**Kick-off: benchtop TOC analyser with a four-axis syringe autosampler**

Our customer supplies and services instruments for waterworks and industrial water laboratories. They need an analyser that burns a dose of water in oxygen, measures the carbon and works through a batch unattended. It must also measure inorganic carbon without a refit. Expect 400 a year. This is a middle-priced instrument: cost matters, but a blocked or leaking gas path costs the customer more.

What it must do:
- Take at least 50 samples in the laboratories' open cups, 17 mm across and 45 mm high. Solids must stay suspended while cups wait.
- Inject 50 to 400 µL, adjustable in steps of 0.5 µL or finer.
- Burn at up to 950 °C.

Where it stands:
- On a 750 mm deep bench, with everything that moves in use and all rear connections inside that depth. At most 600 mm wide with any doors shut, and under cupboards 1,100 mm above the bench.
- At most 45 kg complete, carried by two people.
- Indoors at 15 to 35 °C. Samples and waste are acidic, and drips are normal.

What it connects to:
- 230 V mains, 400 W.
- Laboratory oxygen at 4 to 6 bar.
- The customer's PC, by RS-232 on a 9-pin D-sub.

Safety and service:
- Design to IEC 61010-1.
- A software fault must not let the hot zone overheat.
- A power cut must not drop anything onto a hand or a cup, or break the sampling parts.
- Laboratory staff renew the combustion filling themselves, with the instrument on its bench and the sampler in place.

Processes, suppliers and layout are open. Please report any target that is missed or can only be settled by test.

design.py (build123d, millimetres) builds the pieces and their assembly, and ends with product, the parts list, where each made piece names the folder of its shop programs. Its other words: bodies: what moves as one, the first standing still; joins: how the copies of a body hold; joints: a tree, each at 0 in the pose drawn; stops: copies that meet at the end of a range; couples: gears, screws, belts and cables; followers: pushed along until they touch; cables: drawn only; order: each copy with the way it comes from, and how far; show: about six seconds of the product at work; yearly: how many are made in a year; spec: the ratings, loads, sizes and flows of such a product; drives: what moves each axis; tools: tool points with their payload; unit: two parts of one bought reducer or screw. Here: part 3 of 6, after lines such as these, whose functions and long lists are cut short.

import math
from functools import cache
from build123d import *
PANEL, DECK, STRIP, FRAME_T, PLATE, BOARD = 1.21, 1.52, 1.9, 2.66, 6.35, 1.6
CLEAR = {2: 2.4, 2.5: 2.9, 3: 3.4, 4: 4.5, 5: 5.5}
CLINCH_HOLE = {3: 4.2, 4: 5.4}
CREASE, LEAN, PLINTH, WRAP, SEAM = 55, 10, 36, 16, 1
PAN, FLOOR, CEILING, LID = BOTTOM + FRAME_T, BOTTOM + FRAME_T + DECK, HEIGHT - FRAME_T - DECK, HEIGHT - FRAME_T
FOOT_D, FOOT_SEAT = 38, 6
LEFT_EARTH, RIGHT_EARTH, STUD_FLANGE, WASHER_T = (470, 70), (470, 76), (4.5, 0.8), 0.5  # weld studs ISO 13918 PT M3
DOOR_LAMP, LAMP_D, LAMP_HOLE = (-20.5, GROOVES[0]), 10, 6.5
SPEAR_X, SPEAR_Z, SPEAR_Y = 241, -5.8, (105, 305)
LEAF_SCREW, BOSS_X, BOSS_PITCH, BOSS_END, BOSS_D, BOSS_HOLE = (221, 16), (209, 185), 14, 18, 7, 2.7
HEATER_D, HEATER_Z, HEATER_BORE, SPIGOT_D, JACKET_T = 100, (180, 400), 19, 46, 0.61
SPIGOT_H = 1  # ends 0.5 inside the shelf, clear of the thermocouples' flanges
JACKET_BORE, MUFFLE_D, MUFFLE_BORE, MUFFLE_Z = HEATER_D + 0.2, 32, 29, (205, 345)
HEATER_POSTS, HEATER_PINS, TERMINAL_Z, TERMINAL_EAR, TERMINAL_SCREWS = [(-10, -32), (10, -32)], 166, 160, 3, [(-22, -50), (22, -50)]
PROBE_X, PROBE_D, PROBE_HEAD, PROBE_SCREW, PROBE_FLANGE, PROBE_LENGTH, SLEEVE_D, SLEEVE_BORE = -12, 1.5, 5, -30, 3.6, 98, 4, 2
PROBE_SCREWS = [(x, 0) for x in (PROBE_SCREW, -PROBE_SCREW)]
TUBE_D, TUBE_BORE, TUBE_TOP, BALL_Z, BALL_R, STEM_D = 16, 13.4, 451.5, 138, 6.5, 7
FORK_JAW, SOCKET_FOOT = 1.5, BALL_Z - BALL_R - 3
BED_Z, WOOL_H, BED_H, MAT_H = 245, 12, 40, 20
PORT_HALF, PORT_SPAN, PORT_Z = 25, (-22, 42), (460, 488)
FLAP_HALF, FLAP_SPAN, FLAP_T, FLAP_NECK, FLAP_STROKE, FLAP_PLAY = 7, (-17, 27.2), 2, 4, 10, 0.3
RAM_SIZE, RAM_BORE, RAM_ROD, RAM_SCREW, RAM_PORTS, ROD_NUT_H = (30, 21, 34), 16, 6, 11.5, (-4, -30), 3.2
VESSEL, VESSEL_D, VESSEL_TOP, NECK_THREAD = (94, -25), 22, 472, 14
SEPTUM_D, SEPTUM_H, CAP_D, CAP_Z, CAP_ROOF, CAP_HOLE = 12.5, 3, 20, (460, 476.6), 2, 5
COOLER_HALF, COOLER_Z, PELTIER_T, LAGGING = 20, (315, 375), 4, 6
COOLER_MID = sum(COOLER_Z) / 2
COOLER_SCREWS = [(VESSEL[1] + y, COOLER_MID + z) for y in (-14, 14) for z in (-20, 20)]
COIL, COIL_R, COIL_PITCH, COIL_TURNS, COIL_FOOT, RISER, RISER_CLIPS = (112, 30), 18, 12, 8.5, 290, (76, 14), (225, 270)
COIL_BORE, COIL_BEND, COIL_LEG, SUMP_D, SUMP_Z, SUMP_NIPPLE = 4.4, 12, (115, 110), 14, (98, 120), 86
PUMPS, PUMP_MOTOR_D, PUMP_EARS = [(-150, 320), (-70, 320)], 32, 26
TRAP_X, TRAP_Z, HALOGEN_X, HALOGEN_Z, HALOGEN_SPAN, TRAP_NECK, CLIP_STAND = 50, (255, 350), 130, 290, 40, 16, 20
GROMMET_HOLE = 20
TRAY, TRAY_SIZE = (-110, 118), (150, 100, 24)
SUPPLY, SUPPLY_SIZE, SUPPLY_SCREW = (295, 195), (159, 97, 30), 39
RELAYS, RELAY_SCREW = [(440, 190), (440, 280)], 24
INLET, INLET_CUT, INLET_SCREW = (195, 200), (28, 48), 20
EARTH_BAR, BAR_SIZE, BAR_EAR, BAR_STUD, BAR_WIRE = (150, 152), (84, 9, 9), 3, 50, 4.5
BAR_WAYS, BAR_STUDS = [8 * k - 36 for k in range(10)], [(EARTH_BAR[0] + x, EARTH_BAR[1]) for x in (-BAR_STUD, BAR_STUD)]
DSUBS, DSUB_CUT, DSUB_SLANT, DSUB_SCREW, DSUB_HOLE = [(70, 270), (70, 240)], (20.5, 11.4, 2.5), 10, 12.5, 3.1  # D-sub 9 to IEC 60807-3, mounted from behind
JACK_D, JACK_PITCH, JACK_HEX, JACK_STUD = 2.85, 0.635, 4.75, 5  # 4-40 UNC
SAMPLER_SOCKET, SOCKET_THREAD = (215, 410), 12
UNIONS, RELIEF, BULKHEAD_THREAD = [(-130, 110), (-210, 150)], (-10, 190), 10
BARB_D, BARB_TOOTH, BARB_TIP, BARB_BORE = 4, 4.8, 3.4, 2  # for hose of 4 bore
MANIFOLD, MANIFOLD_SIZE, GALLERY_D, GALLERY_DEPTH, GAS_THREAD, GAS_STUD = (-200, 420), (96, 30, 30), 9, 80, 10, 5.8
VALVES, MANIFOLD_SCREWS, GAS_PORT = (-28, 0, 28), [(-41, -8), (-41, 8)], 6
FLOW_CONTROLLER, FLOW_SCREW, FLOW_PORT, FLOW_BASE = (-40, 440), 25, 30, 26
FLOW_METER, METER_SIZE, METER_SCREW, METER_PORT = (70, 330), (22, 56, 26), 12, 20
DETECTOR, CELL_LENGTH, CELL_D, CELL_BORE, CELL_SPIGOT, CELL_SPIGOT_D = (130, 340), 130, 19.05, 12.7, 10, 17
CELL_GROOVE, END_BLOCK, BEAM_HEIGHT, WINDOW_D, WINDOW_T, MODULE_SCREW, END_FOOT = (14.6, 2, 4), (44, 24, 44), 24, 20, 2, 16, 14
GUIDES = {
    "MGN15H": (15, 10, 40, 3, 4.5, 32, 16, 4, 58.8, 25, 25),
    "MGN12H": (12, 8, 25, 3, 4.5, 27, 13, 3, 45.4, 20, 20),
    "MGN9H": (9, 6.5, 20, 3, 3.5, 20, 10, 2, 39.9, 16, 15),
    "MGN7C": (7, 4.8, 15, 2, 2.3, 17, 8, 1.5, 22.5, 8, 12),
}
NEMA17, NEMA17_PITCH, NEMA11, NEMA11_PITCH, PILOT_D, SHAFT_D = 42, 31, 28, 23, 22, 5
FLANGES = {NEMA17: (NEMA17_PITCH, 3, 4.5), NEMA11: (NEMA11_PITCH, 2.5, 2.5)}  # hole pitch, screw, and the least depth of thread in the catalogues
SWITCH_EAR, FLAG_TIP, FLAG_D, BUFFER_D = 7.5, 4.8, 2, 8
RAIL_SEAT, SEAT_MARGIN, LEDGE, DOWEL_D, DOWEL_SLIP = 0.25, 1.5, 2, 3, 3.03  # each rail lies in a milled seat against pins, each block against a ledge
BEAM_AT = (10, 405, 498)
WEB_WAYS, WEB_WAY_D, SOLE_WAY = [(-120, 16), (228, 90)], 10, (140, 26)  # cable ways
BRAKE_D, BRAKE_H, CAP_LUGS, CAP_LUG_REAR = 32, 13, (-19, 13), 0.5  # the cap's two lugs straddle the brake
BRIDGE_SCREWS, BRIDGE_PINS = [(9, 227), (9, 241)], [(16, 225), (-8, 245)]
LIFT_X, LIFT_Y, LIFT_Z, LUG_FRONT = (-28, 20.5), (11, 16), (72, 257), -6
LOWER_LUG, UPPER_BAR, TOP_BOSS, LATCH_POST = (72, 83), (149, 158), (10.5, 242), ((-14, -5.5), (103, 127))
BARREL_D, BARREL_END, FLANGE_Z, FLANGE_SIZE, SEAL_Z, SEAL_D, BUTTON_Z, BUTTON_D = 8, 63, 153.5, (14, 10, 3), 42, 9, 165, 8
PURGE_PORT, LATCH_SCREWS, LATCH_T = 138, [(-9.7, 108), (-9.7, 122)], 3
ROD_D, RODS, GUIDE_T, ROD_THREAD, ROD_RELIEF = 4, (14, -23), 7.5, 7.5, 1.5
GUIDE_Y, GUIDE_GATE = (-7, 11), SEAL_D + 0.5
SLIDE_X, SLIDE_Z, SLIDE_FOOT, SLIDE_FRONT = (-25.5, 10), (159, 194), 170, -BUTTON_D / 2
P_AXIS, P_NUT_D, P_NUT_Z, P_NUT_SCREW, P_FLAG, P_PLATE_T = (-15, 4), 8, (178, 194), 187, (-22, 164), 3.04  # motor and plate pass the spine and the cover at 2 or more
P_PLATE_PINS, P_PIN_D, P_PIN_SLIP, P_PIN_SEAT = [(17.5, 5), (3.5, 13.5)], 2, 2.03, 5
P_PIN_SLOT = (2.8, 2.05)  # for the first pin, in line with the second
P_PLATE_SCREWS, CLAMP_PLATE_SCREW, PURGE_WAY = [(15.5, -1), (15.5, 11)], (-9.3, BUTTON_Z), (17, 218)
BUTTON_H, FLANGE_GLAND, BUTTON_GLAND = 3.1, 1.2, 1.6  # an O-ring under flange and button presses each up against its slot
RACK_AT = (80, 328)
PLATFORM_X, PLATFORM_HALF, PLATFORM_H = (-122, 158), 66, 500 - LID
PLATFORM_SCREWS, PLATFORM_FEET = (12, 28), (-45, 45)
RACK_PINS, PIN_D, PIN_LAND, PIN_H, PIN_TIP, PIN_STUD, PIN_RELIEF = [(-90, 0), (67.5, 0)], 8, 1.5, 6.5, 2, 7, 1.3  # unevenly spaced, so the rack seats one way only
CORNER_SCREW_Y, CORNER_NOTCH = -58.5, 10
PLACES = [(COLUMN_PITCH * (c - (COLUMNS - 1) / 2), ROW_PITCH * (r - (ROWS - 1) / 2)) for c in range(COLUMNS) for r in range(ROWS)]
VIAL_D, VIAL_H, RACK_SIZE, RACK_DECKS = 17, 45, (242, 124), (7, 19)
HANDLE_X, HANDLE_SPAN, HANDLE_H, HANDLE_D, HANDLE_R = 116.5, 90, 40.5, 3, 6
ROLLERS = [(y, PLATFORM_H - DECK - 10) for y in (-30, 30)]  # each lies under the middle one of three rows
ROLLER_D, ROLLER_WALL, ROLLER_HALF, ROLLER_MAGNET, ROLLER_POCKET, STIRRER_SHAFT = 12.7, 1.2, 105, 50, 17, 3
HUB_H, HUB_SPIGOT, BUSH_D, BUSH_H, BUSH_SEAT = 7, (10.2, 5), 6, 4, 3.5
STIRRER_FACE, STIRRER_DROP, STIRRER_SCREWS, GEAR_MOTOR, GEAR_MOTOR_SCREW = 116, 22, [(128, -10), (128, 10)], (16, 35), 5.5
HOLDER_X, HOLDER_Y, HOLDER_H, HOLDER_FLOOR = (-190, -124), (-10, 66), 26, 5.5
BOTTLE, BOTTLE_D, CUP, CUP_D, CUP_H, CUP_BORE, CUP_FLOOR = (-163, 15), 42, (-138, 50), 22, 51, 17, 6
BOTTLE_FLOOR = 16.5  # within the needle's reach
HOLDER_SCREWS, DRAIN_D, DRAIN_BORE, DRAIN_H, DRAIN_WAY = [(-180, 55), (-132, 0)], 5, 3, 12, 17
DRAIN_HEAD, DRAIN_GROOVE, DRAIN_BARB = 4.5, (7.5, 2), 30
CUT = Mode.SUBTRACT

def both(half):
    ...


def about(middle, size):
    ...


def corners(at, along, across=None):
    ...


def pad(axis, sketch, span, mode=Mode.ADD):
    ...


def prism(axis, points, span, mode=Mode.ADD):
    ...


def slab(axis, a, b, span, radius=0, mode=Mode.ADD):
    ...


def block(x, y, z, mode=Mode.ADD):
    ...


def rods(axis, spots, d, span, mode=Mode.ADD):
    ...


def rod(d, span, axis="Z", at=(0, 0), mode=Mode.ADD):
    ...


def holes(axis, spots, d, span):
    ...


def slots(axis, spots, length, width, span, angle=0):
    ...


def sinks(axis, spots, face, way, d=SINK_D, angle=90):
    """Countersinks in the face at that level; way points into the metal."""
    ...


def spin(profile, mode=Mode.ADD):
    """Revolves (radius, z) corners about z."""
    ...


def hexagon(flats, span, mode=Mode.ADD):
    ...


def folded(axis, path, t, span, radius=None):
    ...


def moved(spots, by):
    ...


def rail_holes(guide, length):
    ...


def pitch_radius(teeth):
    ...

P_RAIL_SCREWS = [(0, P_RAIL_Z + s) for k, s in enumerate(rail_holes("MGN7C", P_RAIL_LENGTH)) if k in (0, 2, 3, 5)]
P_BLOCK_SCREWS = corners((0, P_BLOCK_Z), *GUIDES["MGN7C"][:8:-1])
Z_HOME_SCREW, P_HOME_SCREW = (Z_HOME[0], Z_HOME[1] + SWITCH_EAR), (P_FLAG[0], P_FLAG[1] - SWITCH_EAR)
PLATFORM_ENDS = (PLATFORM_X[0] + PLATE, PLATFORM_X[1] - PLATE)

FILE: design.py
def make_syringe_carrier():
    with BuildPart() as carrier:
        (x0, x1), (foot, top), face = LIFT_X, LIFT_Z, LIFT_Y[0]
        prism("Y", [(x0, foot, 2), (x1, foot, 2), (x1, top), (0, top), (0, top - 4.5, 3.5), (x0, top - 4.5, 2)], LIFT_Y)
        raised = (LUG_FRONT, face)
        prism("Y", [(x0, foot, 2), (x1, foot, 2), (x1, LOWER_LUG[1], 2), (x0, LOWER_LUG[1], 2)], raised)
        slab("Y", (-15, x1), UPPER_BAR, raised, 1)
        slab("Y", *LATCH_POST, (-BARREL_D / 2, face), 2)
        prism("Y", [(TOP_BOSS[0], TOP_BOSS[1], 2), (x1, TOP_BOSS[1], 2), (x1, top), (TOP_BOSS[0], top)], raised)
        block(both(BARREL_D / 2 + 0.1), (LUG_FRONT, BARREL_D / 2), (foot, UPPER_BAR[1]), CUT)
        slots("Y", [(0, FLANGE_Z - FLANGE_GLAND / 2)], FLANGE_SIZE[0] + 4.4, FLANGE_SIZE[2] + FLANGE_GLAND, (LUG_FRONT, FLANGE_SIZE[1] / 2 + 0.7))
        block(about(RODS[0], ROD_D + 0.1), (LUG_FRONT, ROD_D / 2 + 0.05), UPPER_BAR, CUT)
        holes("Z", [(RODS[0], 0)], ROD_D + 0.1, LOWER_LUG)
        holes("Z", [(RODS[1], 0)], ROD_D + 0.3, LOWER_LUG)
        holes("Y", LATCH_SCREWS, 3, (-BARREL_D / 2, 4))
        holes("Y", [PURGE_WAY], 3.3, LIFT_Y)
        # Fixings of rail, switch, bridge and motor plate
        holes("Y", P_RAIL_SCREWS, 2, LIFT_Y)
        holes("Y", [P_HOME_SCREW, *BRIDGE_SCREWS], 3, LIFT_Y)
        holes("Y", BRIDGE_PINS, DOWEL_D, LIFT_Y)
        holes("Z", P_PLATE_SCREWS, 3, (top - 8.5, top))
        holes("Z", P_PLATE_PINS, P_PIN_D, (top - P_PIN_SEAT, top))
    return carrier.part


def make_syringe_latch():
    with BuildPart() as latch:
        (x0, x1), (low, high) = LATCH_POST
        prism("Y", [(x0, low, 3), (6, low, 2), (6, low + 9, 2), (x1, low + 9, 2), (x1, high, 3), (x0, high, 3)], (-LATCH_T, 0))
        holes("Y", LATCH_SCREWS, CLEAR[3], (-LATCH_T, 0))
    return latch.part


def make_plunger_slide():
    with BuildPart() as slide:
        x1, (foot, top), seat_y = SLIDE_X[1], SLIDE_Z, LIFT_Y[0] - GUIDES["MGN7C"][6]
        back, left = -0.5, -12
        slab("Y", SLIDE_X, SLIDE_Z, (SLIDE_FRONT, back), 1)
        prism("Y", [(left, foot), (x1, foot, 1), (x1, top, 1), (left, top)], (back, seat_y))
        prism("Y", [(left, foot), (x1, foot, 1), (x1, SLIDE_FOOT), (left, SLIDE_FOOT)], (seat_y, 5.8))
        block(about(P_AXIS[0], 12), (back, LIFT_Y[0] - 0.5), P_NUT_Z)
        holes("Z", [P_AXIS], P_NUT_D, (P_NUT_Z[0] + 2, top))
        sinks("Z", [P_AXIS], P_NUT_Z[0] + 2, -1, P_NUT_D, 118)
        holes("Z", [P_AXIS], 6, P_NUT_Z)
        holes("Y", [(P_AXIS[0], P_NUT_SCREW)], 3, (SLIDE_FRONT, P_AXIS[1]))
        slots("Y", [(0, BUTTON_Z - BUTTON_GLAND / 2)], BUTTON_D + 4.9, BUTTON_H + BUTTON_GLAND, (SLIDE_FRONT, BUTTON_D / 2))
        block(both(1.7), (SLIDE_FRONT, 1.7), (foot, BUTTON_Z), CUT)
        holes("Y", P_BLOCK_SCREWS, CLEAR[2], (SLIDE_FRONT, seat_y))
        holes("Y", P_BLOCK_SCREWS, 4.2, (SLIDE_FRONT, SLIDE_FRONT + 3))
        holes("Y", [CLAMP_PLATE_SCREW], 3, (SLIDE_FRONT, 5.8))
        holes("Y", [P_FLAG], FLAG_D, (SLIDE_FRONT, back))
    return slide.part


def make_plunger_clamp():
    """The bright plate that keeps the plunger's button in its slot."""
    with BuildPart() as clamp:
        foot = SLIDE_Z[0] + 1
        prism("Y", [(-14, foot, 3), (1, foot, 0.5), (1, foot + 2.5, 1), (5, foot + 2.5, 1), (5, foot, 0.5), (SLIDE_X[1], foot, 1), (SLIDE_X[1], SLIDE_FOOT, 2), (-14, SLIDE_FOOT, 3)], (-STRIP, 0))
        holes("Y", [CLAMP_PLATE_SCREW], CLEAR[3], (-STRIP, 0))
    return clamp.part


def motor_plate_blank():
    with BuildPart() as plate:
        slab("Z", (P_AXIS[0] - NEMA11 / 2, LIFT_X[1]), (P_AXIS[1] - NEMA11 / 2 - 0.2, P_AXIS[1] + NEMA11 / 2 + 0.2), (0, P_PLATE_T), 1)
        holes("Z", [P_AXIS], PILOT_D + 0.2, (0, P_PLATE_T))
        holes("Z", corners(P_AXIS, NEMA11_PITCH), 2.7, (0, P_PLATE_T))
        holes("Z", P_PLATE_SCREWS, CLEAR[3], (0, P_PLATE_T))
    return plate.part


def make_plunger_motor_plate():
    """Two dowels put the plunger motor over its nut: the nearer one in a reamed hole, the other in a slot that takes up their distance"""
    far, near = P_PLATE_PINS
    with BuildPart() as plate:
        add(motor_plate_blank())
        holes("Z", [near], P_PIN_SLIP, (0, P_PLATE_T))
        slots("Z", [far], *P_PIN_SLOT, (0, P_PLATE_T), math.degrees(math.atan2(near[1] - far[1], near[0] - far[0])))
    return plate.part


def make_needle_guide():
    """Guards the needle, and stays behind on the vial or port; the needle comes out through its gate."""
    with BuildPart() as guide:
        slab("Z", (RODS[1] - 4, RODS[0] + 4), GUIDE_Y, (0, GUIDE_T), 3)
        slots("Z", [(0, -GUIDE_GATE / 2)], 2 * GUIDE_GATE, GUIDE_GATE, (0, GUIDE_T), 90)
        holes("Z", [(x, 0) for x in RODS], 3, (0, GUIDE_T))
    return guide.part


CLIP_GROOVE = (3.2, 0.8)
CLIP_SEAT = UPPER_BAR[1] + 0.6 - CLIP_GROOVE[1] - GUIDE_T
ROD_LENGTHS = (UPPER_BAR[1] + 3 - GUIDE_T, LOWER_LUG[1] + 2 - GUIDE_T)


def guide_rod(length):
    with BuildPart() as shaft:
        r = ROD_D / 2
        spin([(0, -ROD_THREAD), (1.1, -ROD_THREAD), (1.5, 0.4 - ROD_THREAD), (1.5, -ROD_RELIEF), (1.1, -ROD_RELIEF), (1.1, 0), (r, 0), (r, length - 0.4), (r - 0.4, length), (0, length)])
    return shaft.part


def make_long_rod():
    with BuildPart() as shaft:
        add(guide_rod(ROD_LENGTHS[0]))
        root, top = CLIP_GROOVE[0] / 2, CLIP_SEAT + CLIP_GROOVE[1]
        spin([(root, CLIP_SEAT), (ROD_D, CLIP_SEAT), (ROD_D, top), (root, top)], CUT)
    return shaft.part


def make_short_rod():
    """Keeps the needle guide from turning"""
    return guide_rod(ROD_LENGTHS[1])


# ================================================================ Platform, rack and bottle holder
def make_platform():
    with BuildPart() as platform:
        folded("X", [(PLATFORM_HALF, 0.5), (PLATFORM_HALF, PLATFORM_H), (-PLATFORM_HALF, PLATFORM_H), (-PLATFORM_HALF, 0.5)], DECK, (PLATFORM_ENDS[0] + SEAM, PLATFORM_ENDS[1] - SEAM))
        top = (PLATFORM_H - DECK, PLATFORM_H)
        holes("Z", STIRRER_SCREWS, CLINCH_HOLE[3], top)
        holes("Z", RACK_PINS, 4.1, top)
        holes("Z", [CORNER_SCREW], CLEAR[4], top)
        holes("Y", PLATFORM_BACK_SCREWS, CLEAR[3], (PLATFORM_HALF - DECK, PLATFORM_HALF))
        holes("Y", [RACK_GROMMET], GROMMET_HOLE, (PLATFORM_HALF - DECK, PLATFORM_HALF))
    return platform.part


REBATE = 9
RACK_GROMMET = (SOLE_WAY[0] + BEAM_AT[0] - RACK_AT[0], 18)
PLATFORM_BACK_SCREWS = [(x, z) for x in (PLATFORM_ENDS[0] + REBATE - 4, PLATFORM_ENDS[1] - REBATE + 4) for z in PLATFORM_SCREWS]
CORNER_SCREW = (PLATFORM_BACK_SCREWS[0][0], CORNER_SCREW_Y)


@cache
def make_platform_end():
    """Its rebate carries the folded platform; x = 0 is the seam."""
    with BuildPart() as end:
        for inset, span in ((0, (-PLATE, 0)), (DECK, (0, REBATE))):
            half, top = PLATFORM_HALF - inset, PLATFORM_H - inset
            prism("X", [(-half, 0), (half, 0), (half, top, 2 * DECK - inset), (-half, top, 2 * DECK - inset)], span)
        for way in (-1, 1):
            holes("Y", [(REBATE - 4, z) for z in PLATFORM_SCREWS], 3, (way * PLATFORM_HALF, way * (PLATFORM_HALF - DECK - 9)))
        holes("Z", [(0, y) for y in PLATFORM_FEET], 4, (0, 10))
        holes("Z", [(REBATE - 4, CORNER_SCREW_Y)], 4, (PLATFORM_H - DECK - 6.6, PLATFORM_H - DECK))
        # Room for the stirrer's hubs or motors, and seats for its bushes
        holes("X", ROLLERS, ROLLER_POCKET, (0, REBATE))
        holes("X", ROLLERS, BUSH_D, (-BUSH_SEAT, 0))
    return end.part


@cache
def make_rack_pin():
    """Its cone draws the rack home from 3 mm aside"""
    with BuildPart() as pin:
        r, root = PIN_D / 2, 1.5
        spin([(0, -PIN_STUD), (root, -PIN_STUD), (2, 0.5 - PIN_STUD), (2, -PIN_RELIEF), (root, -PIN_RELIEF), (root, 0), (r, 0), (r, PIN_LAND), (PIN_TIP / 2, PIN_H), (0, PIN_H)])
    return pin.part


HANDLE_HOLES = corners((0, 0), 2 * HANDLE_X, HANDLE_SPAN)


def make_rack_base():
    with BuildPart() as base:
        slab("Z", both(RACK_SIZE[0] / 2), both(RACK_SIZE[1] / 2), (0, PANEL), 5)
        holes("Z", HANDLE_HOLES, HANDLE_D + 0.1, (0, PANEL))
        sinks("Z", HANDLE_HOLES, 0, 1, HANDLE_D + 1.4)  # for the welds
        holes("Z", RACK_PINS[:1], PIN_D + 0.3, (0, PANEL))
        slots("Z", RACK_PINS[1:], PIN_D + 3, PIN_D + 0.3, (0, PANEL))
        slots("Z", [(CORNER_SCREW[0], CORNER_SCREW_Y - CORNER_NOTCH / 2)], 2 * CORNER_NOTCH, CORNER_NOTCH, (0, PANEL), 90)
    return base.part


@cache
def make_rack_deck():
    with BuildPart() as deck:
        slab("Z", both(RACK_SIZE[0] / 2), both(RACK_SIZE[1] / 2), (0, PANEL), 5)
        holes("Z", HANDLE_HOLES, HANDLE_D + 0.1, (0, PANEL))
        holes("Z", PLACES, VIAL_D + 0.5, (0, PANEL))
    return deck.part


@cache
def make_rack_handle():
    with BuildPart() as handle:
        half = HANDLE_SPAN / 2
        with BuildLine() as path:
            FilletPolyline((0, -half, 0), (0, -half, HANDLE_H), (0, half, HANDLE_H), (0, half, 0), radius=HANDLE_R)
        with BuildSketch(Pos(0, -half)):
            Circle(HANDLE_D / 2)
        sweep(path=path.wire())
    return handle.part


@cache
def make_stirrer_bar():
    """A tube full of magnets, poled across, runs under the whole rack; its field, 13 mT or more at every place, tumbles the flea that the user drops in a vial.
    The two bars turn opposite ways, so that they put no torque on each other"""
    with BuildPart() as bar:
        rod(ROLLER_D, both(ROLLER_HALF))
        rod(ROLLER_D - 2 * ROLLER_WALL, both(ROLLER_HALF), mode=CUT)
    return bar.part


@cache
def make_stirrer_hub():
    """Glued in the bar's end; a set screw holds the motor's shaft or the journal"""
    with BuildPart() as hub:
        r, spigot, foot = ROLLER_D / 2, HUB_SPIGOT[0] / 2, -HUB_SPIGOT[1]
        spin([(0, foot), (spigot - 0.4, foot), (spigot, foot + 0.4), (spigot, 0), (r, 0), (r, HUB_H), (0, HUB_H)])
        rod(STIRRER_SHAFT, (foot, HUB_H), mode=CUT)
        holes("X", [(0, HUB_H / 2)], 3, (0, r))
    return hub.part

def make_stirrer_bracket():
    """Hangs under the platform and carries both gear motors"""
    with BuildPart() as bracket:
        web, foot, (y, z) = (STIRRER_FACE - DECK, STIRRER_FACE), PLATFORM_H - STIRRER_DROP - DECK, ROLLERS[1]
        folded("Y", [(web[0], z + GEAR_MOTOR[0] / 2), (web[0], foot), (STIRRER_SCREWS[0][0] + 6, foot)], DECK, both(y + 10))
        holes("X", ROLLERS, 5.2, web)
        holes("X", [(y + s, z) for y, z in ROLLERS for s in both(GEAR_MOTOR_SCREW)], CLEAR[2], web)
        holes("Z", STIRRER_SCREWS, CLEAR[3], (foot, foot + DECK))
    return bracket.part


def make_bottle_holder():
    with BuildPart() as holder:
        slab("Z", HOLDER_X, HOLDER_Y, (0, HOLDER_H), 4)
        holes("Z", [BOTTLE], BOTTLE_D + 0.6, (BOTTLE_FLOOR, HOLDER_H))
        holes("Z", [CUP], CUP_D + 0.4, (HOLDER_FLOOR, HOLDER_H))
        holes("Z", [CUP], DRAIN_WAY, (0, HOLDER_FLOOR))
        holes("Z", HOLDER_SCREWS, 4, (0, 14))
    return holder.part


def make_rinse_cup():
    """Its spigot plugs into the drain in the lid, so that it lifts out and leaves the hose alone"""
    with BuildPart() as cup:
        r = CUP_D / 2
        spin([(0, -DRAIN_H), (DRAIN_D / 2 - 0.4, -DRAIN_H), (DRAIN_D / 2, 0.4 - DRAIN_H), (DRAIN_D / 2, 0), (r - 0.5, 0), (r, 0.5), (r, CUP_H - 0.5), (r - 0.5, CUP_H), (0, CUP_H)])
        rod(DRAIN_BORE, (-DRAIN_H, CUP_FLOOR), mode=CUT)
        rod(CUP_BORE, (CUP_FLOOR, CUP_H), mode=CUT)
    return cup.part


# ================================================================ Standard parts
@cache
def make_standard(name):
    """Screws, nuts, inserts and seals by their catalogue name, along z."""
    kind, size = name.split()
    d, length = ([float(n) for n in size.lstrip("M").split("x")] + [0])[:2]
    with BuildPart() as part:
        if kind in ("ISO4762", "ISO7380", "ISO10642", "ISO14581", "ISO4026", "TAPPING"):
            tip = [(0, -length), (0.38 * d, -length), (d / 2, 0.12 * d - length)]
            cap = {2: 3.8, 2.5: 4.5, 3: 5.5, 4: 7, 5: 8.5}.get(d, 0) / 2
            head, top = {
                "ISO4762": ([(d / 2, 0), (cap, 0), (cap, 0.9 * d), (cap - 0.1 * d, d)], d),
                "ISO7380": ([(d / 2, 0), (0.95 * d, 0), (0.95 * d, 0.08 * d), (0.8 * d, 0.32 * d), (0.45 * d, 0.55 * d)], 0.55 * d),
                "ISO10642": ([(d / 2, -0.62 * d), (1.12 * d, 0)], 0),
                "ISO14581": ([(d / 2, -0.5 * d), (0.94 * d, -0.06 * d), (0.94 * d, 0.1 * d)], 0.1 * d),
                "ISO4026": ([(d / 2, 0)], 0),
                "TAPPING": ([(d / 2, 0), (0.94 * d, 0), (0.94 * d, 0.48 * d), (0.62 * d, 0.83 * d)], 0.83 * d),
            }[kind]
            spin([*tip, *head, (0, top)])
            hexagon(0.8 * d if kind == "ISO4762" else 0.5 * d if kind == "ISO4026" else 0.64 * d, (top - 0.45 * d, top), CUT)
        elif kind in ("ISO4032", "ISO4035", "ISO10511"):
            flats, high = {3: (5.5, 2.4), 4: (7, 3.2), 5: (8, 4.7), 8: (13, 4), 10: (16, 5), 12: (18, 6)}[d]
            hexagon(flats, (0, high))
            if kind == "ISO10511":
                rod(flats - 0.5, (high, high + 1.5))
            rod(d, (0, high + 1.5), mode=CUT)
        elif kind == "CLINCH":
            wide, high = {3: (6.3, 1.5), 4: (7.9, 2)}[d]
            spin([(d / 2, -0.9), (CLINCH_HOLE[d] / 2, -0.9), (CLINCH_HOLE[d] / 2, 0), (wide / 2, 0), (wide / 2, high), (d / 2, high)])
        elif kind == "STANDOFF":
            spin([(d / 2, 0), (CLINCH_HOLE[d] / 2, 0), (CLINCH_HOLE[d] / 2, length), (d / 2, length)])
        elif kind in ("STUD", "ISO8752", "MAGNET"):
            rod(d, (0, length))
        elif kind == "ISO2338":
            spin([(0, 0), (0.4 * d, 0), (d / 2, 0.1 * d), (d / 2, length - 0.1 * d), (0.4 * d, length), (0, length)])
        elif kind == "WELDSTUD":
            rod(STUD_FLANGE[0], (0, STUD_FLANGE[1]))
            rod(d, (0, length))
        elif kind == "ISO7089":
            spin([(1.6, 0), (3.5, 0), (3.5, WASHER_T), (1.6, WASHER_T)])
        elif kind == "FOOT":
            spin([(0, -length), (0.42 * d, -length), (d / 2, 0), (0, 0)])
        elif kind == "ORING":
            Torus((d + length) / 2, length / 2)
        elif kind == "DIN6799":
            spin([(d / 2, 0), (3.5, 0), (3.5, 0.6), (d / 2, 0.6)])
            prism("Z", [(0, 0), (4, -2.9), (4, 2.9)], (0, 0.6), CUT)
    return part.part


@cache
def make_spacer(length):
    with BuildPart() as spacer:
        spin([(1.6, 0), (3, 0), (3, length), (1.6, length)])
    return spacer.part


def flutes(r, count, d, span):
    """Round grooves for the fingers, along z."""
    holes("Z", [(r * math.cos(k * math.tau / count), r * math.sin(k * math.tau / count)) for k in range(count)], d, span)


def nipple(at, span, axis="Z"):
    rod(4, span, axis, at)
    rod(2, span, axis, at, CUT)


def gas_ports(axis, spots, face, way=-1):
    """Tapped M5 for push-in fittings."""
    holes(axis, spots, 5, (face, face + way * GAS_PORT))


# ================================================================ Bought units of the cabinet
@cache
def make_foot():
    with BuildPart() as foot:
        r = FOOT_D / 2
        spin([(6, 0), (r - 1, 0, 1.5), (r, PAN), (2.2, PAN), (2.2, PAN - FOOT_SEAT), (6, PAN - FOOT_SEAT)])
    return foot.part


LEAF_T = 2.5
SPEAR_BACK, SPEAR_D, SPEAR_IN = -SPEAR_Z - FRAME_T, 5, 25


@cache
def make_ball_catch():
    """Behind the jamb; x runs toward the door's middle, y out of the frame. Its spring balls are left off"""
    with BuildPart() as catch:
        block((14, 29), (-5, SPEAR_BACK), both(21))
        holes("Y", [(SPEAR_IN, 0)], SPEAR_D, (-5, SPEAR_BACK))
        holes("Y", [(SPEAR_X - LEAF_SCREW[0], z) for z in both(LEAF_SCREW[1])], 3, (-5, SPEAR_BACK))
    return catch.part


@cache
def make_catch_spear():
    """Screwed to the door; it carries the door's weight, and pulls straight out of the catch"""
    with BuildPart() as spear:
        top = BOSS_END - SPEAR_Z
        rod(SPEAR_D, (-4, top), "Y", (SPEAR_IN, 0))
        block((22, SPEAR_X - BOSS_X[1] + 6), (top - LEAF_T, top), both(BOSS_PITCH + 6))
        holes("Y", [(SPEAR_X - x, z) for x in BOSS_X for z in both(BOSS_PITCH)], 3.9, (top - LEAF_T, top))
    return spear.part


@cache
def make_lamp():
    with BuildPart() as lamp:
        spin([(0, -12), (LAMP_HOLE / 2 - 0.05, -12), (LAMP_HOLE / 2 - 0.05, 0), (LAMP_D / 2, 0), (LAMP_D / 2, 1.4), (3, 2.6), (0, 2.9)])
    return lamp.part


def make_push_switch():
    with BuildPart() as switch:
        spin([(0, -18), (4.5, -18), (4.5, -12), (SOCKET_THREAD / 2, -12), (SOCKET_THREAD / 2, 0), (7.5, 0), (7.5, 1.8), (4, 1.8), (4, 3.5), (0, 4)])
    return switch.part


@cache
def make_grommet():
    with BuildPart() as grommet:
        r = GROMMET_HOLE / 2
        spin([(r - 2, -DECK - 1.5), (r + 1, -DECK - 1.5), (r + 1, -DECK), (r, -DECK), (r, 0), (r + 2, 0), (r + 2, 1.5), (r - 2, 1.5)])
    return grommet.part


def heater_body(mode):
    """The wound muffle with its two leads."""
    low = MUFFLE_Z[0]
    rod(MUFFLE_D, MUFFLE_Z, mode=mode)
    for x, y in HEATER_POSTS:
        block(about(x, 1.6), (y, 0), (low + 2, low + 3.6), mode)
    rods("Z", HEATER_POSTS, 2, (HEATER_PINS, low + 3.6), mode)


def make_heater():
    with BuildPart() as heater:
        heater_body(Mode.ADD)
        rod(MUFFLE_BORE, MUFFLE_Z, mode=CUT)
    return heater.part


def make_insulation():
    """Ceramic fibre, formed round the heater."""
    with BuildPart() as fibre:
        foot, top = HEATER_Z
        rod(HEATER_D, HEATER_Z)
        rod(SPIGOT_D, (foot - SPIGOT_H, top + SPIGOT_H))
        rods("Z", HEATER_POSTS, 8, (foot - 8, foot))
        heater_body(CUT)
        rod(HEATER_BORE, (foot - 2, top + 2), mode=CUT)
        slots("Z", [(0, 0)], SLEEVE_D + 0.4 - 2 * PROBE_X, SLEEVE_D + 0.4, (foot - 2, MUFFLE_Z[0]))
        holes("Z", PROBE_SCREWS, 8, (foot, foot + 4))
    return fibre.part


SHELF_UNDER = HEATER_Z[0] - DECK


@cache
def make_thermocouple():
    """Its junction stands inside the muffle, between its wall and the tube, level with the middle of the catalyst."""
    with BuildPart() as probe:
        rod(PROBE_D, (SHELF_UNDER, SHELF_UNDER + PROBE_LENGTH), at=(PROBE_X, 0))
        slab("Z", (PROBE_SCREW - 5, PROBE_X + PROBE_HEAD / 2), both(5.5), (SHELF_UNDER - PROBE_FLANGE, SHELF_UNDER), 2)
        rod(PROBE_HEAD, (SHELF_UNDER - 18, SHELF_UNDER - PROBE_FLANGE), at=(PROBE_X, 0))
        holes("Z", [(PROBE_SCREW, 0)], CLEAR[3], (SHELF_UNDER - PROBE_FLANGE, SHELF_UNDER))
    return probe.part


@cache
def make_probe_sleeve():
    """Closed alumina tube; with the muffle's wall it insulates the sheath twice from the winding."""
    with BuildPart() as sleeve:
        rod(SLEEVE_D, (SHELF_UNDER, SHELF_UNDER + PROBE_LENGTH + 4), at=(PROBE_X, 0))
        holes("Z", [(PROBE_X, 0)], SLEEVE_BORE, (SHELF_UNDER, SHELF_UNDER + PROBE_LENGTH + 2))
    return sleeve.part


def make_terminal_block():
    """Shuts in the heater's pins; the wires enter from below, each through a hole of its own."""
    with BuildPart() as terminals:
        (x, y), (ear, row) = HEATER_POSTS[1], TERMINAL_SCREWS[1]
        slab("Z", both(x + 8), (row, y + 8), (TERMINAL_Z, SHELF_UNDER), 2)
        slab("Z", both(ear + 5), about(row, 11), (SHELF_UNDER - TERMINAL_EAR, SHELF_UNDER), 2)
        holes("Z", HEATER_POSTS, 8.4, (HEATER_Z[0] - 8.3, SHELF_UNDER))
        holes("Z", HEATER_POSTS, 2.05, (HEATER_PINS, SHELF_UNDER))
        holes("Z", HEATER_POSTS, 3, (TERMINAL_Z, HEATER_PINS))
        holes("Z", TERMINAL_SCREWS, CLEAR[3], (TERMINAL_Z, SHELF_UNDER))
    return terminals.part


def make_combustion_tube():
    with BuildPart() as tube:
        r, bore, stem = TUBE_D / 2, TUBE_BORE / 2, STEM_D / 2
        spin([(0, BALL_Z), (stem, BALL_Z), (stem, 155), (r, 168), (r, TUBE_TOP), (0, TUBE_TOP)])
        with Locations((0, 0, BALL_Z)):
            Sphere(BALL_R)
        spin([(0, 120), (2, 120), (2, 155), (bore, 168), (bore, BED_Z - 3), (4, BED_Z - 1), (4, BED_Z), (bore, BED_Z), (bore, TUBE_TOP), (0, TUBE_TOP)], CUT)
    return tube.part


@cache
def make_filling(height):
    with BuildPart() as filling:
        rod(TUBE_BORE - 0.1, (0, height))
    return filling.part


COIL_END = (COIL[0] - COIL_R, RISER[1], COIL_FOOT + COIL_PITCH * COIL_TURNS)


def make_condensing_coil():
    """The gas rises through it; all its water runs back into the sump, which the drain pump empties."""
    x, (low, high) = COIL[0] + COIL_R, SUMP_Z
    with BuildLine() as leg:
        FilletPolyline((0, 0, SOCKET_FOOT + 1), (0, 0, COIL_LEG[0]), (*RISER, COIL_LEG[1]), radius=COIL_BEND)
    with BuildLine() as turns:
        FilletPolyline((*RISER, high - 1), (*RISER, COIL_FOOT - 3), (x, RISER[1], COIL_FOOT), (x, COIL[1], COIL_FOOT), radius=COIL_BEND)
        for k in range(round(2 * COIL_TURNS)):
            way, z = (-1) ** k, COIL_FOOT + k * COIL_PITCH / 2
            TangentArc((COIL[0] + way * COIL_R, COIL[1], z), (COIL[0] - way * COIL_R, COIL[1], z + COIL_PITCH / 2), tangent=(0, way, 0))
        Line((COIL_END[0], COIL[1], COIL_END[2]), COIL_END)
    with BuildPart() as coil:
        rod(SUMP_D, SUMP_Z, at=RISER)
        rod(4, (SUMP_NIPPLE, low), at=RISER)
        for bore, mode in ((STEM_D, Mode.ADD), (COIL_BORE, CUT)):
            with BuildSketch(Plane(leg.wire() @ 0, z_dir=leg.wire() % 0)):
                Circle(bore / 2)
            sweep(path=leg.wire(), mode=mode)
        with BuildSketch(Plane((*RISER, high - 1))):
            Circle(STEM_D / 2)
            Circle(COIL_BORE / 2, mode=CUT)
        sweep(path=turns.wire())
        holes("Z", [RISER], SUMP_D - 3, (low + 1.5, high - 1.5))
        holes("Z", [RISER], COIL_BORE, (high - 2, high))
        holes("Z", [RISER], 2, (SUMP_NIPPLE, high))
        spin([(2, SOCKET_FOOT), (STEM_D / 2 + 1, SOCKET_FOOT), (BALL_R + 2, BALL_Z - 5), (BALL_R + 2, BALL_Z), (2, BALL_Z)])
        with Locations((0, 0, BALL_Z)):
            Sphere(BALL_R, mode=CUT)
    return coil.part


def make_fork_clamp():
    with BuildPart() as fork:
        upper, lower = BALL_Z + math.sqrt(BALL_R**2 - 3.8**2), SOCKET_FOOT
        for span in ((upper, upper + FORK_JAW), (lower - FORK_JAW, lower)):
            slab("Z", (-36, 9), both(9), span, 3)
        slots("Z", [(10, 0)], 27.6, 7.6, (lower - 2, upper + 2))
        block((-18, -14), both(9), (lower, upper))
        rod(4, (lower, upper + 5), at=(-29, 0))
        rod(13, (upper + 5, upper + 9), at=(-29, 0))
    return fork.part


VESSEL_FOOT, VESSEL_NIPPLES, VESSEL_REACH, FRIT_Z = 232, (432, 412), 24, (249, 252)


def make_condensate_vessel():
    """A dip tube leads the gas down to the frit, and the liquid round it drains at the very foot. The three upper nipples all look into the hatch's bay."""
    with BuildPart() as vessel:
        r, collar, neck, inlet = VESSEL_D / 2, COOLER_Z[1], NECK_THREAD / 2, COIL_END[2]
        spin([(0, VESSEL_FOOT), (2, VESSEL_FOOT), (2, 241), (6, 246), (6, 280), (r, 290), (r, collar), (r + 2, collar), (r + 2, collar + 3), (r, collar + 4), (r, 445), (neck, 453), (neck, VESSEL_TOP), (0, VESSEL_TOP)])
        rods("Y", [(0, z) for z in VESSEL_NIPPLES], 4, (-VESSEL_REACH, 0))
        spin([(0, VESSEL_FOOT), (1, VESSEL_FOOT), (1, 242), (4.8, 246.5), (4.8, 280.5), (r - 1.5, 290.5), (r - 1.5, 444), (4, 453), (4, VESSEL_TOP), (0, VESSEL_TOP)], CUT)
        spin([(0, FRIT_Z[0]), (4, FRIT_Z[0]), (4, FRIT_Z[1]), (2.3, FRIT_Z[1]), (2.3, inlet + 3), (0, inlet + 3)])
        rod(4, (-VESSEL_REACH, 0), "Y", (0, inlet))
        rod(2.4, (FRIT_Z[0], inlet + 1.5), mode=CUT)
        holes("Y", [(0, z) for z in (*VESSEL_NIPPLES, inlet)], 2, (-VESSEL_REACH, 0))
    return vessel.part


def make_septum():
    with BuildPart() as septum:
        rod(SEPTUM_D - 0.1, (0, SEPTUM_H))
    return septum.part


def make_septum_cap():
    with BuildPart() as cap:
        r, (foot, top) = CAP_D / 2, CAP_Z
        spin([(0, foot), (r - 0.5, foot), (r, foot + 0.5), (r, top - 1), (r - 1, top), (0, top)])
        rod(CAP_HOLE, CAP_Z, mode=CUT)
        rod(SEPTUM_D, (foot, top - CAP_ROOF), mode=CUT)
        rod(NECK_THREAD, (foot, VESSEL_TOP + 1.5), mode=CUT)
    return cap.part


def make_lagging():
    """Keeps heat and dew off the cooling block"""
    with BuildPart() as foam:
        half, tall = COOLER_HALF + LAGGING, COOLER_Z[1] - COOLER_MID
        block((-half, COOLER_HALF), both(half), both(tall + LAGGING))
        block(both(COOLER_HALF), both(COOLER_HALF), both(tall), CUT)
        rod(VESSEL_D + 5, both(tall + LAGGING), mode=CUT)
        holes("X", moved(COOLER_SCREWS, (-VESSEL[1], -COOLER_MID)), 6.2, (-half, 0))
        holes("Y", [(0, 0)], 5, (-half, 0))
    return foam.part


def make_peltier():
    with BuildPart() as element:
        block(both(COOLER_HALF), both(COOLER_HALF), (0, PELTIER_T))
    return element.part


@cache
def make_fan(size, depth, pitch, hole):
    with BuildPart() as fan:
        slab("Z", both(size / 2), both(size / 2), (0, depth), 4)
        rod(size - 4, (0, depth), mode=CUT)
        holes("Z", corners((0, 0), pitch), hole, (0, depth))
        rod(size * 0.42, (1, depth - 1))
        block(both(size / 2 - 1), both(1.5), (0, 2))
        with Locations(*[Rot(0, 0, 360 * k / 7) * Pos(size * 0.31, 0, depth * 0.56) * Rot(35, 0, 0) for k in range(7)]):
            Box(size * 0.27, size * 0.22, 1)
    return fan.part


RAM_TIP, RAM_SHOULDER, SENSOR_SLOT = PORT_SPAN[1] - FLAP_SPAN[1] + FLAP_NECK + ROD_NUT_H + 0.6, FLAP_STROKE + 0.5, ((8, 12), (-RAM_SIZE[1] / 2, 4 - RAM_SIZE[1] / 2), (-32, -12))


def make_cylinder():
    """Its face is z = 0; the ports and the sensor's slot look along -y."""
    with BuildPart() as cylinder:
        width, height, length = RAM_SIZE
        slab("Z", both(width / 2), both(height / 2), (-length, 0), 2)
        rod(RAM_BORE, (-14.1 - FLAP_STROKE, -7.9), mode=CUT)
        rod(RAM_ROD + 0.06, (-8, 0), mode=CUT)
        holes("Z", [(x, 0) for x in both(RAM_SCREW)], CLEAR[3], (-length, 0))
        gas_ports("Y", [(0, z) for z in RAM_PORTS], -height / 2, 1)
        block(*SENSOR_SLOT, CUT)
    return cylinder.part


def make_flap_sensor():
    """Closes when the flap is fully open; only then may the needle come down."""
    with BuildPart() as sensor:
        block(*SENSOR_SLOT)
    return sensor.part


def make_piston_rod():
    with BuildPart() as ram:
        piston, r = RAM_BORE / 2 - 0.03, RAM_ROD / 2
        spin([(0, -14), (piston, -14), (piston, -8), (r, -8), (r, RAM_SHOULDER), (2, RAM_SHOULDER), (2, RAM_TIP), (0, RAM_TIP)])
    return ram.part


@cache
def make_fitting():
    """Push-in fitting with an M5 stud."""
    with BuildPart() as fitting:
        hexagon(8, (0, 4))
        spin([(0, -5.5), (2.5, -5.5), (2.5, 4), (3.75, 4), (3.75, 12), (2.5, 12), (2.5, 13), (3.5, 13), (3.5, 14), (0, 14)])
        rod(2.5, (-5.5, 14), mode=CUT)
    return fitting.part


CLIP_FLOOR = 1.5


@cache
def make_clip(d, stand):
    with BuildPart() as clip:
        block(both(4.5), both(4), (0, stand - d / 2 + 0.5))
        rod(d + 3, both(5), "Y", (0, stand))
        holes("Y", [(0, stand)], d, both(5))
        block(both(d / 2 - 0.45), both(5), (stand, stand + d), CUT)
        rod(6, (CLIP_FLOOR, stand), mode=CUT)
        block(both(3), both(4), (CLIP_FLOOR, stand - d / 2 - 1.5), CUT)
        rod(CLEAR[3], (0, CLIP_FLOOR), mode=CUT)
    return clip.part


PUMP_NIPPLE, PUMP_CHANNELS = (10, -30), (14, 30)


def make_pump(*channels):
    with BuildPart() as pump:
        top = channels[-1] + 10
        slab("Z", both(PUMP_EARS + 5), both(9), (0, 3), 5)
        spin([(0, -44), (PUMP_MOTOR_D / 2, -44), (PUMP_MOTOR_D / 2, 0), (21, 0), (21, top, 3), (8, top), (8, top + 2), (0, top + 2)])
        for z in channels:
            for x in both(PUMP_NIPPLE[0]):
                nipple((x, z), (PUMP_NIPPLE[1], -15), "Y")
        holes("Z", [(x, 0) for x in both(PUMP_EARS)], CLEAR[3], (0, 3))
    return pump.part


@cache
def make_water_trap(d, height):
    """An in-line filter; its neck sits in the clip."""
    with BuildPart() as trap:
        r = TRAP_NECK / 2
        spin([(1, -16), (2, -16), (2, -8), (r, -8), (r, 5), (d / 2, 5), (d / 2, 5 + height), (2, 9 + height), (2, 16 + height), (1, 16 + height),
              (1, 6 + height), (d / 2 - 2, 3 + height), (d / 2 - 2, 7), (1, 7)])
    return trap.part


HALOGEN_TOP = 70


def make_halogen_trap():
    with BuildPart() as trap:
        half = HALOGEN_SPAN / 2
        with BuildLine(Plane.XZ) as path:
            Line((-half, 50), (-half, -70))
            ThreePointArc((-half, -70), (0, -70 - half), (half, -70))
            Line((half, -70), (half, 50))
        with BuildSketch(Pos(-half, 0, 50)):
            Circle(TRAP_NECK / 2)
            Circle(TRAP_NECK / 2 - 1.5, mode=CUT)
        sweep(path=path.wire())
        rods("Z", [(x, 0) for x in both(half)], 21, (48, HALOGEN_TOP - 8))
        rods("Z", [(x, 0) for x in both(half)], 4, (48, HALOGEN_TOP))
        holes("Z", [(x, 0) for x in both(half)], 2, (48, HALOGEN_TOP))
    return trap.part


def make_drip_tray():
    with BuildPart() as tray:
        length, width, height = TRAY_SIZE
        slab("Z", both(length / 2), both(width / 2), (0, height), 10)
        slab("Z", both(length / 2 - 2), both(width / 2 - 2), (2, height), 8, CUT)
    return tray.part


@cache
def make_bottle(d, shoulder, neck, height):
    with BuildPart() as bottle:
        r, n = d / 2, neck / 2
        spin([(0, 0), (r, 0, 3), (r, shoulder, 3), (n - 1, shoulder + (r - n) * 0.9), (n - 1, height - 12), (n, height - 11), (n, height), (n - 4, height),
              (n - 4, shoulder + (r - n) * 0.9 - 1), (r - 2.5, shoulder - 2), (r - 2.5, 3), (0, 3)])
    return bottle.part


@cache
def make_bottle_cap(d, neck, hole):
    with BuildPart() as cap:
        spin([(neck / 2, -13), (d / 2, -13), (d / 2, 2, 1.5), (hole / 2, 2), (hole / 2, 0), (neck / 2, 0)])
        flutes(d / 2 + 0.7, 24, 3, (-11, 2))
    return cap.part


ACID_BOTTLE, SMALL_BOTTLE = (70, 100, 45, 135), (BOTTLE_D, 41, 32, 67)
FLAP_OUTLETS, VALVE_H, RELIEF_SIZE, RELIEF_PORT = both(5), 36, (16, 30), -22


def make_acid_bottle():
    with BuildPart() as bottle:
        add(make_bottle(*SMALL_BOTTLE))
        r, bead = BOTTLE_D / 2, SMALL_BOTTLE[1] - 6
        spin([(r - 1, bead - 2.5), (r + 1, bead, 1), (r - 1, bead + 2.5)])
    return bottle.part


@cache
def make_valve(*outlets):
    """It has a coil for each outlet, one above the other."""
    with BuildPart() as valve:
        spin([(0, -GAS_STUD), (GAS_THREAD / 2, -GAS_STUD), (GAS_THREAD / 2, 0), (8, 0), (8, 6), (10, 6), (10, VALVE_H), (0, VALVE_H)])
        hexagon(17, (0, 6))
        if len(outlets) > 1:
            spin([(9, 17), (10, 17), (10, 19), (9, 19)], CUT)
        block(both(4), (-15, -9), (20, 32))
        rod(2, (-8, VALVE_H - GAS_PORT), mode=CUT)
        gas_ports("Z", [(x, 0) for x in outlets], VALVE_H)
    return valve.part


def make_regulator():
    with BuildPart() as regulator:
        spin([(0, -GAS_STUD), (GAS_THREAD / 2, -GAS_STUD), (GAS_THREAD / 2, 0), (13, 0), (13, VALVE_H), (0, VALVE_H)])
        rod(18, (10, 34), "Y", (0, 18))
        rod(2, (-8, VALVE_H), mode=CUT)
        gas_ports("Z", [(0, 0)], VALVE_H)
    return regulator.part


def make_flow_controller():
    with BuildPart() as unit:
        slab("Z", both(38), both(13), (0, FLOW_BASE), 1)
        slab("Z", both(22), both(12), (FLOW_BASE, 78), 2)
        gas_ports("Z", [(x, 0) for x in both(FLOW_PORT)], FLOW_BASE)
        holes("Z", [(x, 0) for x in both(FLOW_SCREW)], 4, (0, 9))
    return unit.part


def make_flow_meter():
    """Behind the detector: its reading weighs the peak, and shows a leak as a loss against the inflow."""
    with BuildPart() as unit:
        width, length, height = METER_SIZE
        slab("Z", both(width / 2), both(length / 2), (0, height), 2)
        block(both(6), both(7), (height, height + 6))
        gas_ports("Z", [(0, y) for y in both(METER_PORT)], height)
        holes("Z", [(0, y) for y in both(METER_SCREW)], 4, (0, 9))
    return unit.part


def make_relief_valve():
    """The carrier gas runs across it; it vents through its stud, outside the cabinet."""
    with BuildPart() as valve:
        width, length = RELIEF_SIZE
        slab("Z", both(width / 2), both(width / 2), (-length, 0), 1)
        rod(BULKHEAD_THREAD, (0, 10))
        rod(4, (RELIEF_PORT + 6, 10), mode=CUT)
        holes("Y", [(0, RELIEF_PORT)], 2.5, both(width / 2))
        for way in (-1, 1):
            gas_ports("Y", [(0, RELIEF_PORT)], way * width / 2, -way)
    return valve.part


def make_window():
    with BuildPart() as window:
        rod(WINDOW_D, (0, WINDOW_T))
    return window.part


def module_flange():
    slab("Z", both(MODULE_SCREW + 5), both(13), (0, 4), 3)
    holes("Z", [(x, 0) for x in both(MODULE_SCREW)], CLEAR[3], (0, 4))


def make_infrared_source():
    with BuildPart() as source:
        module_flange()
        spin([(0, 4), *[p for z in (4, 10, 16, 22) for p in ((9, z), (9, z + 3), (12, z + 3), (12, z + 6))], (0, 28)])
        rod(CELL_BORE, (0, 8), mode=CUT)
    return source.part


def make_infrared_sensor():
    with BuildPart() as sensor:
        module_flange()
        slab("Z", both(12), both(13), (4, 28), 2)
        rod(CELL_BORE, (0, 8), mode=CUT)
    return sensor.part


def make_power_supply():
    with BuildPart() as supply:
        length, width, height = SUPPLY_SIZE
        block(both(length / 2), both(width / 2), (0, height))
        block((length / 2 - 14, length / 2), both(width / 2 - 2), (18, height), CUT)
        holes("Z", [(x, 0) for x in both(SUPPLY_SCREW)], 3, (0, 5))
        slots("Z", [(x, 0) for x in range(-64, 57, 12)], 70, 4, (height - 1, height), 90)
    return supply.part


@cache
def make_relay(width, height, *rows):
    with BuildPart() as relay:
        slab("Z", both(width / 2), both(RELAY_SCREW + 5), (0, 3), 2)
        slab("Z", both(width / 2), both(RELAY_SCREW - 4), (3, height), 1)
        rods("Z", [(x, y) for x in both(width / 2 - 8) for y in rows], 7, (height, height + 2))
        holes("Z", [(0, y) for y in both(RELAY_SCREW)], CLEAR[3], (0, 3))
    return relay.part


def make_mains_inlet():
    with BuildPart() as inlet:
        slab("Z", both(INLET_SCREW + 5), both(INLET_CUT[1] / 2 + 3), (0, 3), 4)
        slab("Z", both(INLET_CUT[0] / 2 - 0.2), both(INLET_CUT[1] / 2 - 0.2), (-34, 0), 1)
        prism("Z", [(-12, 22), (-12, 11), (-7, 6), (7, 6), (12, 11), (12, 22)], (-13, 3), CUT)
        with Locations((-7, 16, -8), (7, 16, -8), (0, 12, -8)):
            Box(2, 4, 12)
        block(both(11), (-5, 3), (3, 4))
        prism("X", [(-21, 3), (-9, 3), (-9, 7), (-15, 4.5), (-21, 4)], both(9))
        holes("Z", [(x, 0) for x in both(INLET_SCREW)], CLEAR[3], (0, 3))
    return inlet.part


@cache
def make_dsub():
    with BuildPart() as socket:
        slab("Z", both(15.5), both(6.3), (-4, 0), 1)
        prism("Z", [(-8.4, 4, 2), (-7, -4, 2), (7, -4, 2), (8.4, 4, 2)], (-10, 6))
        holes("Z", [(x, 0) for x in both(DSUB_SCREW)], JACK_D, (-4, 0))
    return socket.part


@cache
def make_jack_post():
    """Holds the socket to the wall, and takes the cable's locking screw."""
    with BuildPart() as jack:
        hexagon(JACK_HEX, (0, JACK_HEX))
        rod(JACK_D, (-JACK_STUD, 0))
        rod(JACK_D, (1, JACK_HEX), mode=CUT)
    return jack.part


def make_earth_bar():
    """Lies on bare metal of the rear wall. Each wire has a way and a screw of its own."""
    with BuildPart() as bar:
        length, width, height = BAR_SIZE
        slab("Z", both(BAR_STUD + 6), both(width / 2), (0, BAR_EAR), 1)
        block(both(length / 2), both(width / 2), (0, height))
        rods("Z", [(x, 0) for x in BAR_WAYS], 6, (height, height + 3))
        holes("Y", [(x, BAR_WIRE) for x in BAR_WAYS], 4, both(width / 2))
        holes("Z", [(x, 0) for x in both(BAR_STUD)], CLEAR[4], (0, BAR_EAR))
    return bar.part


@cache
def make_socket():
    with BuildPart() as socket:
        hexagon(16, (0, 3))
        rod(SOCKET_THREAD, (-12, 12))
    return socket.part


@cache
def make_plug():
    with BuildPart() as plug:
        spin([(SOCKET_THREAD / 2, 4), (7.5, 4), (7.5, 16), (6.5, 17), (6.5, 30), (4, 36), (0, 36), (0, 12), (SOCKET_THREAD / 2, 12)])
    return plug.part


@cache
def make_bulkhead():
    with BuildPart() as bulkhead:
        hexagon(14, (0, 4))
        rod(BULKHEAD_THREAD, (-12, 8))
        spin([(0, -20), (BARB_TIP / 2, -20), (BARB_TOOTH / 2, -17), (BARB_D / 2, -17), (BARB_D / 2, 13), (BARB_TOOTH / 2, 13), (BARB_TIP / 2, 16), (0, 16)])
        rod(BARB_BORE, (-20, 16), mode=CUT)
    return bulkhead.part


def make_cup_drain():
    """Nutted into the lid. The cup's spigot plugs into its O-ring from above, and the hose stays on its barb. Its sealing washer and hose nut are left off"""
    with BuildPart() as drain:
        hexagon(14, (0, DRAIN_HEAD))
        spin([(0, -DRAIN_BARB), (BARB_TIP / 2, -DRAIN_BARB), (BARB_TOOTH / 2, 3 - DRAIN_BARB), (BARB_D / 2, 3 - DRAIN_BARB), (BARB_D / 2, -20), (BULKHEAD_THREAD / 2, -20), (BULKHEAD_THREAD / 2, 0), (0, 0)])
        rod(BARB_BORE, (-DRAIN_BARB, 0), mode=CUT)
        rod(DRAIN_D + 0.2, (HOLDER_FLOOR - DRAIN_H - 1, DRAIN_HEAD), mode=CUT)
        rod(DRAIN_GROOVE[0], about(DRAIN_HEAD / 2, DRAIN_GROOVE[1]), mode=CUT)
        sinks("Z", [(0, 0)], DRAIN_HEAD, -1, DRAIN_D + 1.2)
    return drain.part


@cache
def make_gas_union():
    """A nut and ferrule grip the hose at each end."""
    with BuildPart() as union:
        hexagon(14, (0, 4))
        rod(BULKHEAD_THREAD, (-12, 0))
        rod(6, (-20, 16))
        for span in ((-20, -14), (10, 16)):
            hexagon(8, span)
        rod(2, (-20, 16), mode=CUT)
    return union.part


# ================================================================ Bought units of the sampler
def rail_section(guide, play=0):
    width, height = GUIDES[guide][:2]
    half, groove = width / 2 + play, height * 0.1
    side = [(half, 0), (half, height * 0.55), (half - groove, height * 0.65), (half, height * 0.75), (half, height + play)]
    return side + [(-y, z) for y, z in side[::-1]]


@cache
def make_rail(guide, length):
    with BuildPart() as rail:
        height, screw, seat_depth = GUIDES[guide][1], *GUIDES[guide][3:5]
        prism("X", rail_section(guide), both(length / 2))
        spots = [(x, 0) for x in rail_holes(guide, length)]
        holes("Z", spots, screw + 0.4, (0, height))
        holes("Z", spots, 2 * screw + (0.2 if screw < 3 else 0), (height - seat_depth, height))
    return rail.part


def block_depth(guide):
    return min(GUIDES[guide][6] - GUIDES[guide][1] - 0.3, 4.5)


@cache
def make_block(guide):
    with BuildPart() as runner:
        screw, _, width, top, under, length, along, wide = GUIDES[guide][3:]
        block(both(length / 2), both(width / 2), (under, top))
        prism("X", rail_section(guide, 0.02), both(length / 2), CUT)
        holes("Z", corners((0, 0), along, wide), screw, (top - block_depth(guide), top))
    return runner.part


@cache
def make_stepper(size, length, shaft, brake=False):
    """Flange at z = 0, with its socket, or the outlet of its leads, toward -x."""
    with BuildPart() as motor:
        pitch, screw, depth = FLANGES[size]
        block(both(size / 2), both(size / 2), (-length, 0))
        chamfer(motor.edges().filter_by(Axis.Z), size / 14)
        rod(PILOT_D, (0, 2))
        if brake:
            rod(BRAKE_D, (-length - BRAKE_H, -length))
        block((-size / 2 - 3, -size / 2), both(6), (2 - length, 9 - length))
        rod(size / 2 + 0.4, (4.8 - length, -4.8), mode=CUT)
        rod(shaft + 0.04, (2 - length, 2), mode=CUT)
        holes("Z", corners((0, 0), pitch), screw, (-depth, 0))
    return motor.part


@cache
def make_rotor(size, length, shaft, reach, flat=False):
    with BuildPart() as rotor:
        rod(size / 2, (4.85 - length, -4.85))
        rod(shaft, (2.1 - length, reach))
        if flat:
            block((shaft / 2 - 0.5, shaft), both(shaft), (2.5, reach), CUT)
    return rotor.part


def toothed_wheel(teeth):
    tip = pitch_radius(teeth) - 0.35
    with BuildSketch() as rim:
        Circle(tip)
        with PolarLocations(tip, teeth):
            Circle(0.6, mode=CUT)
    pad("Z", rim.sketch, both(3.4))
    for way in (-1, 1):
        rod(2 * tip + 3.6, (way * 3.4, way * 4.1))


HUB_SCREW, IDLER_STUD = -7, 7.5
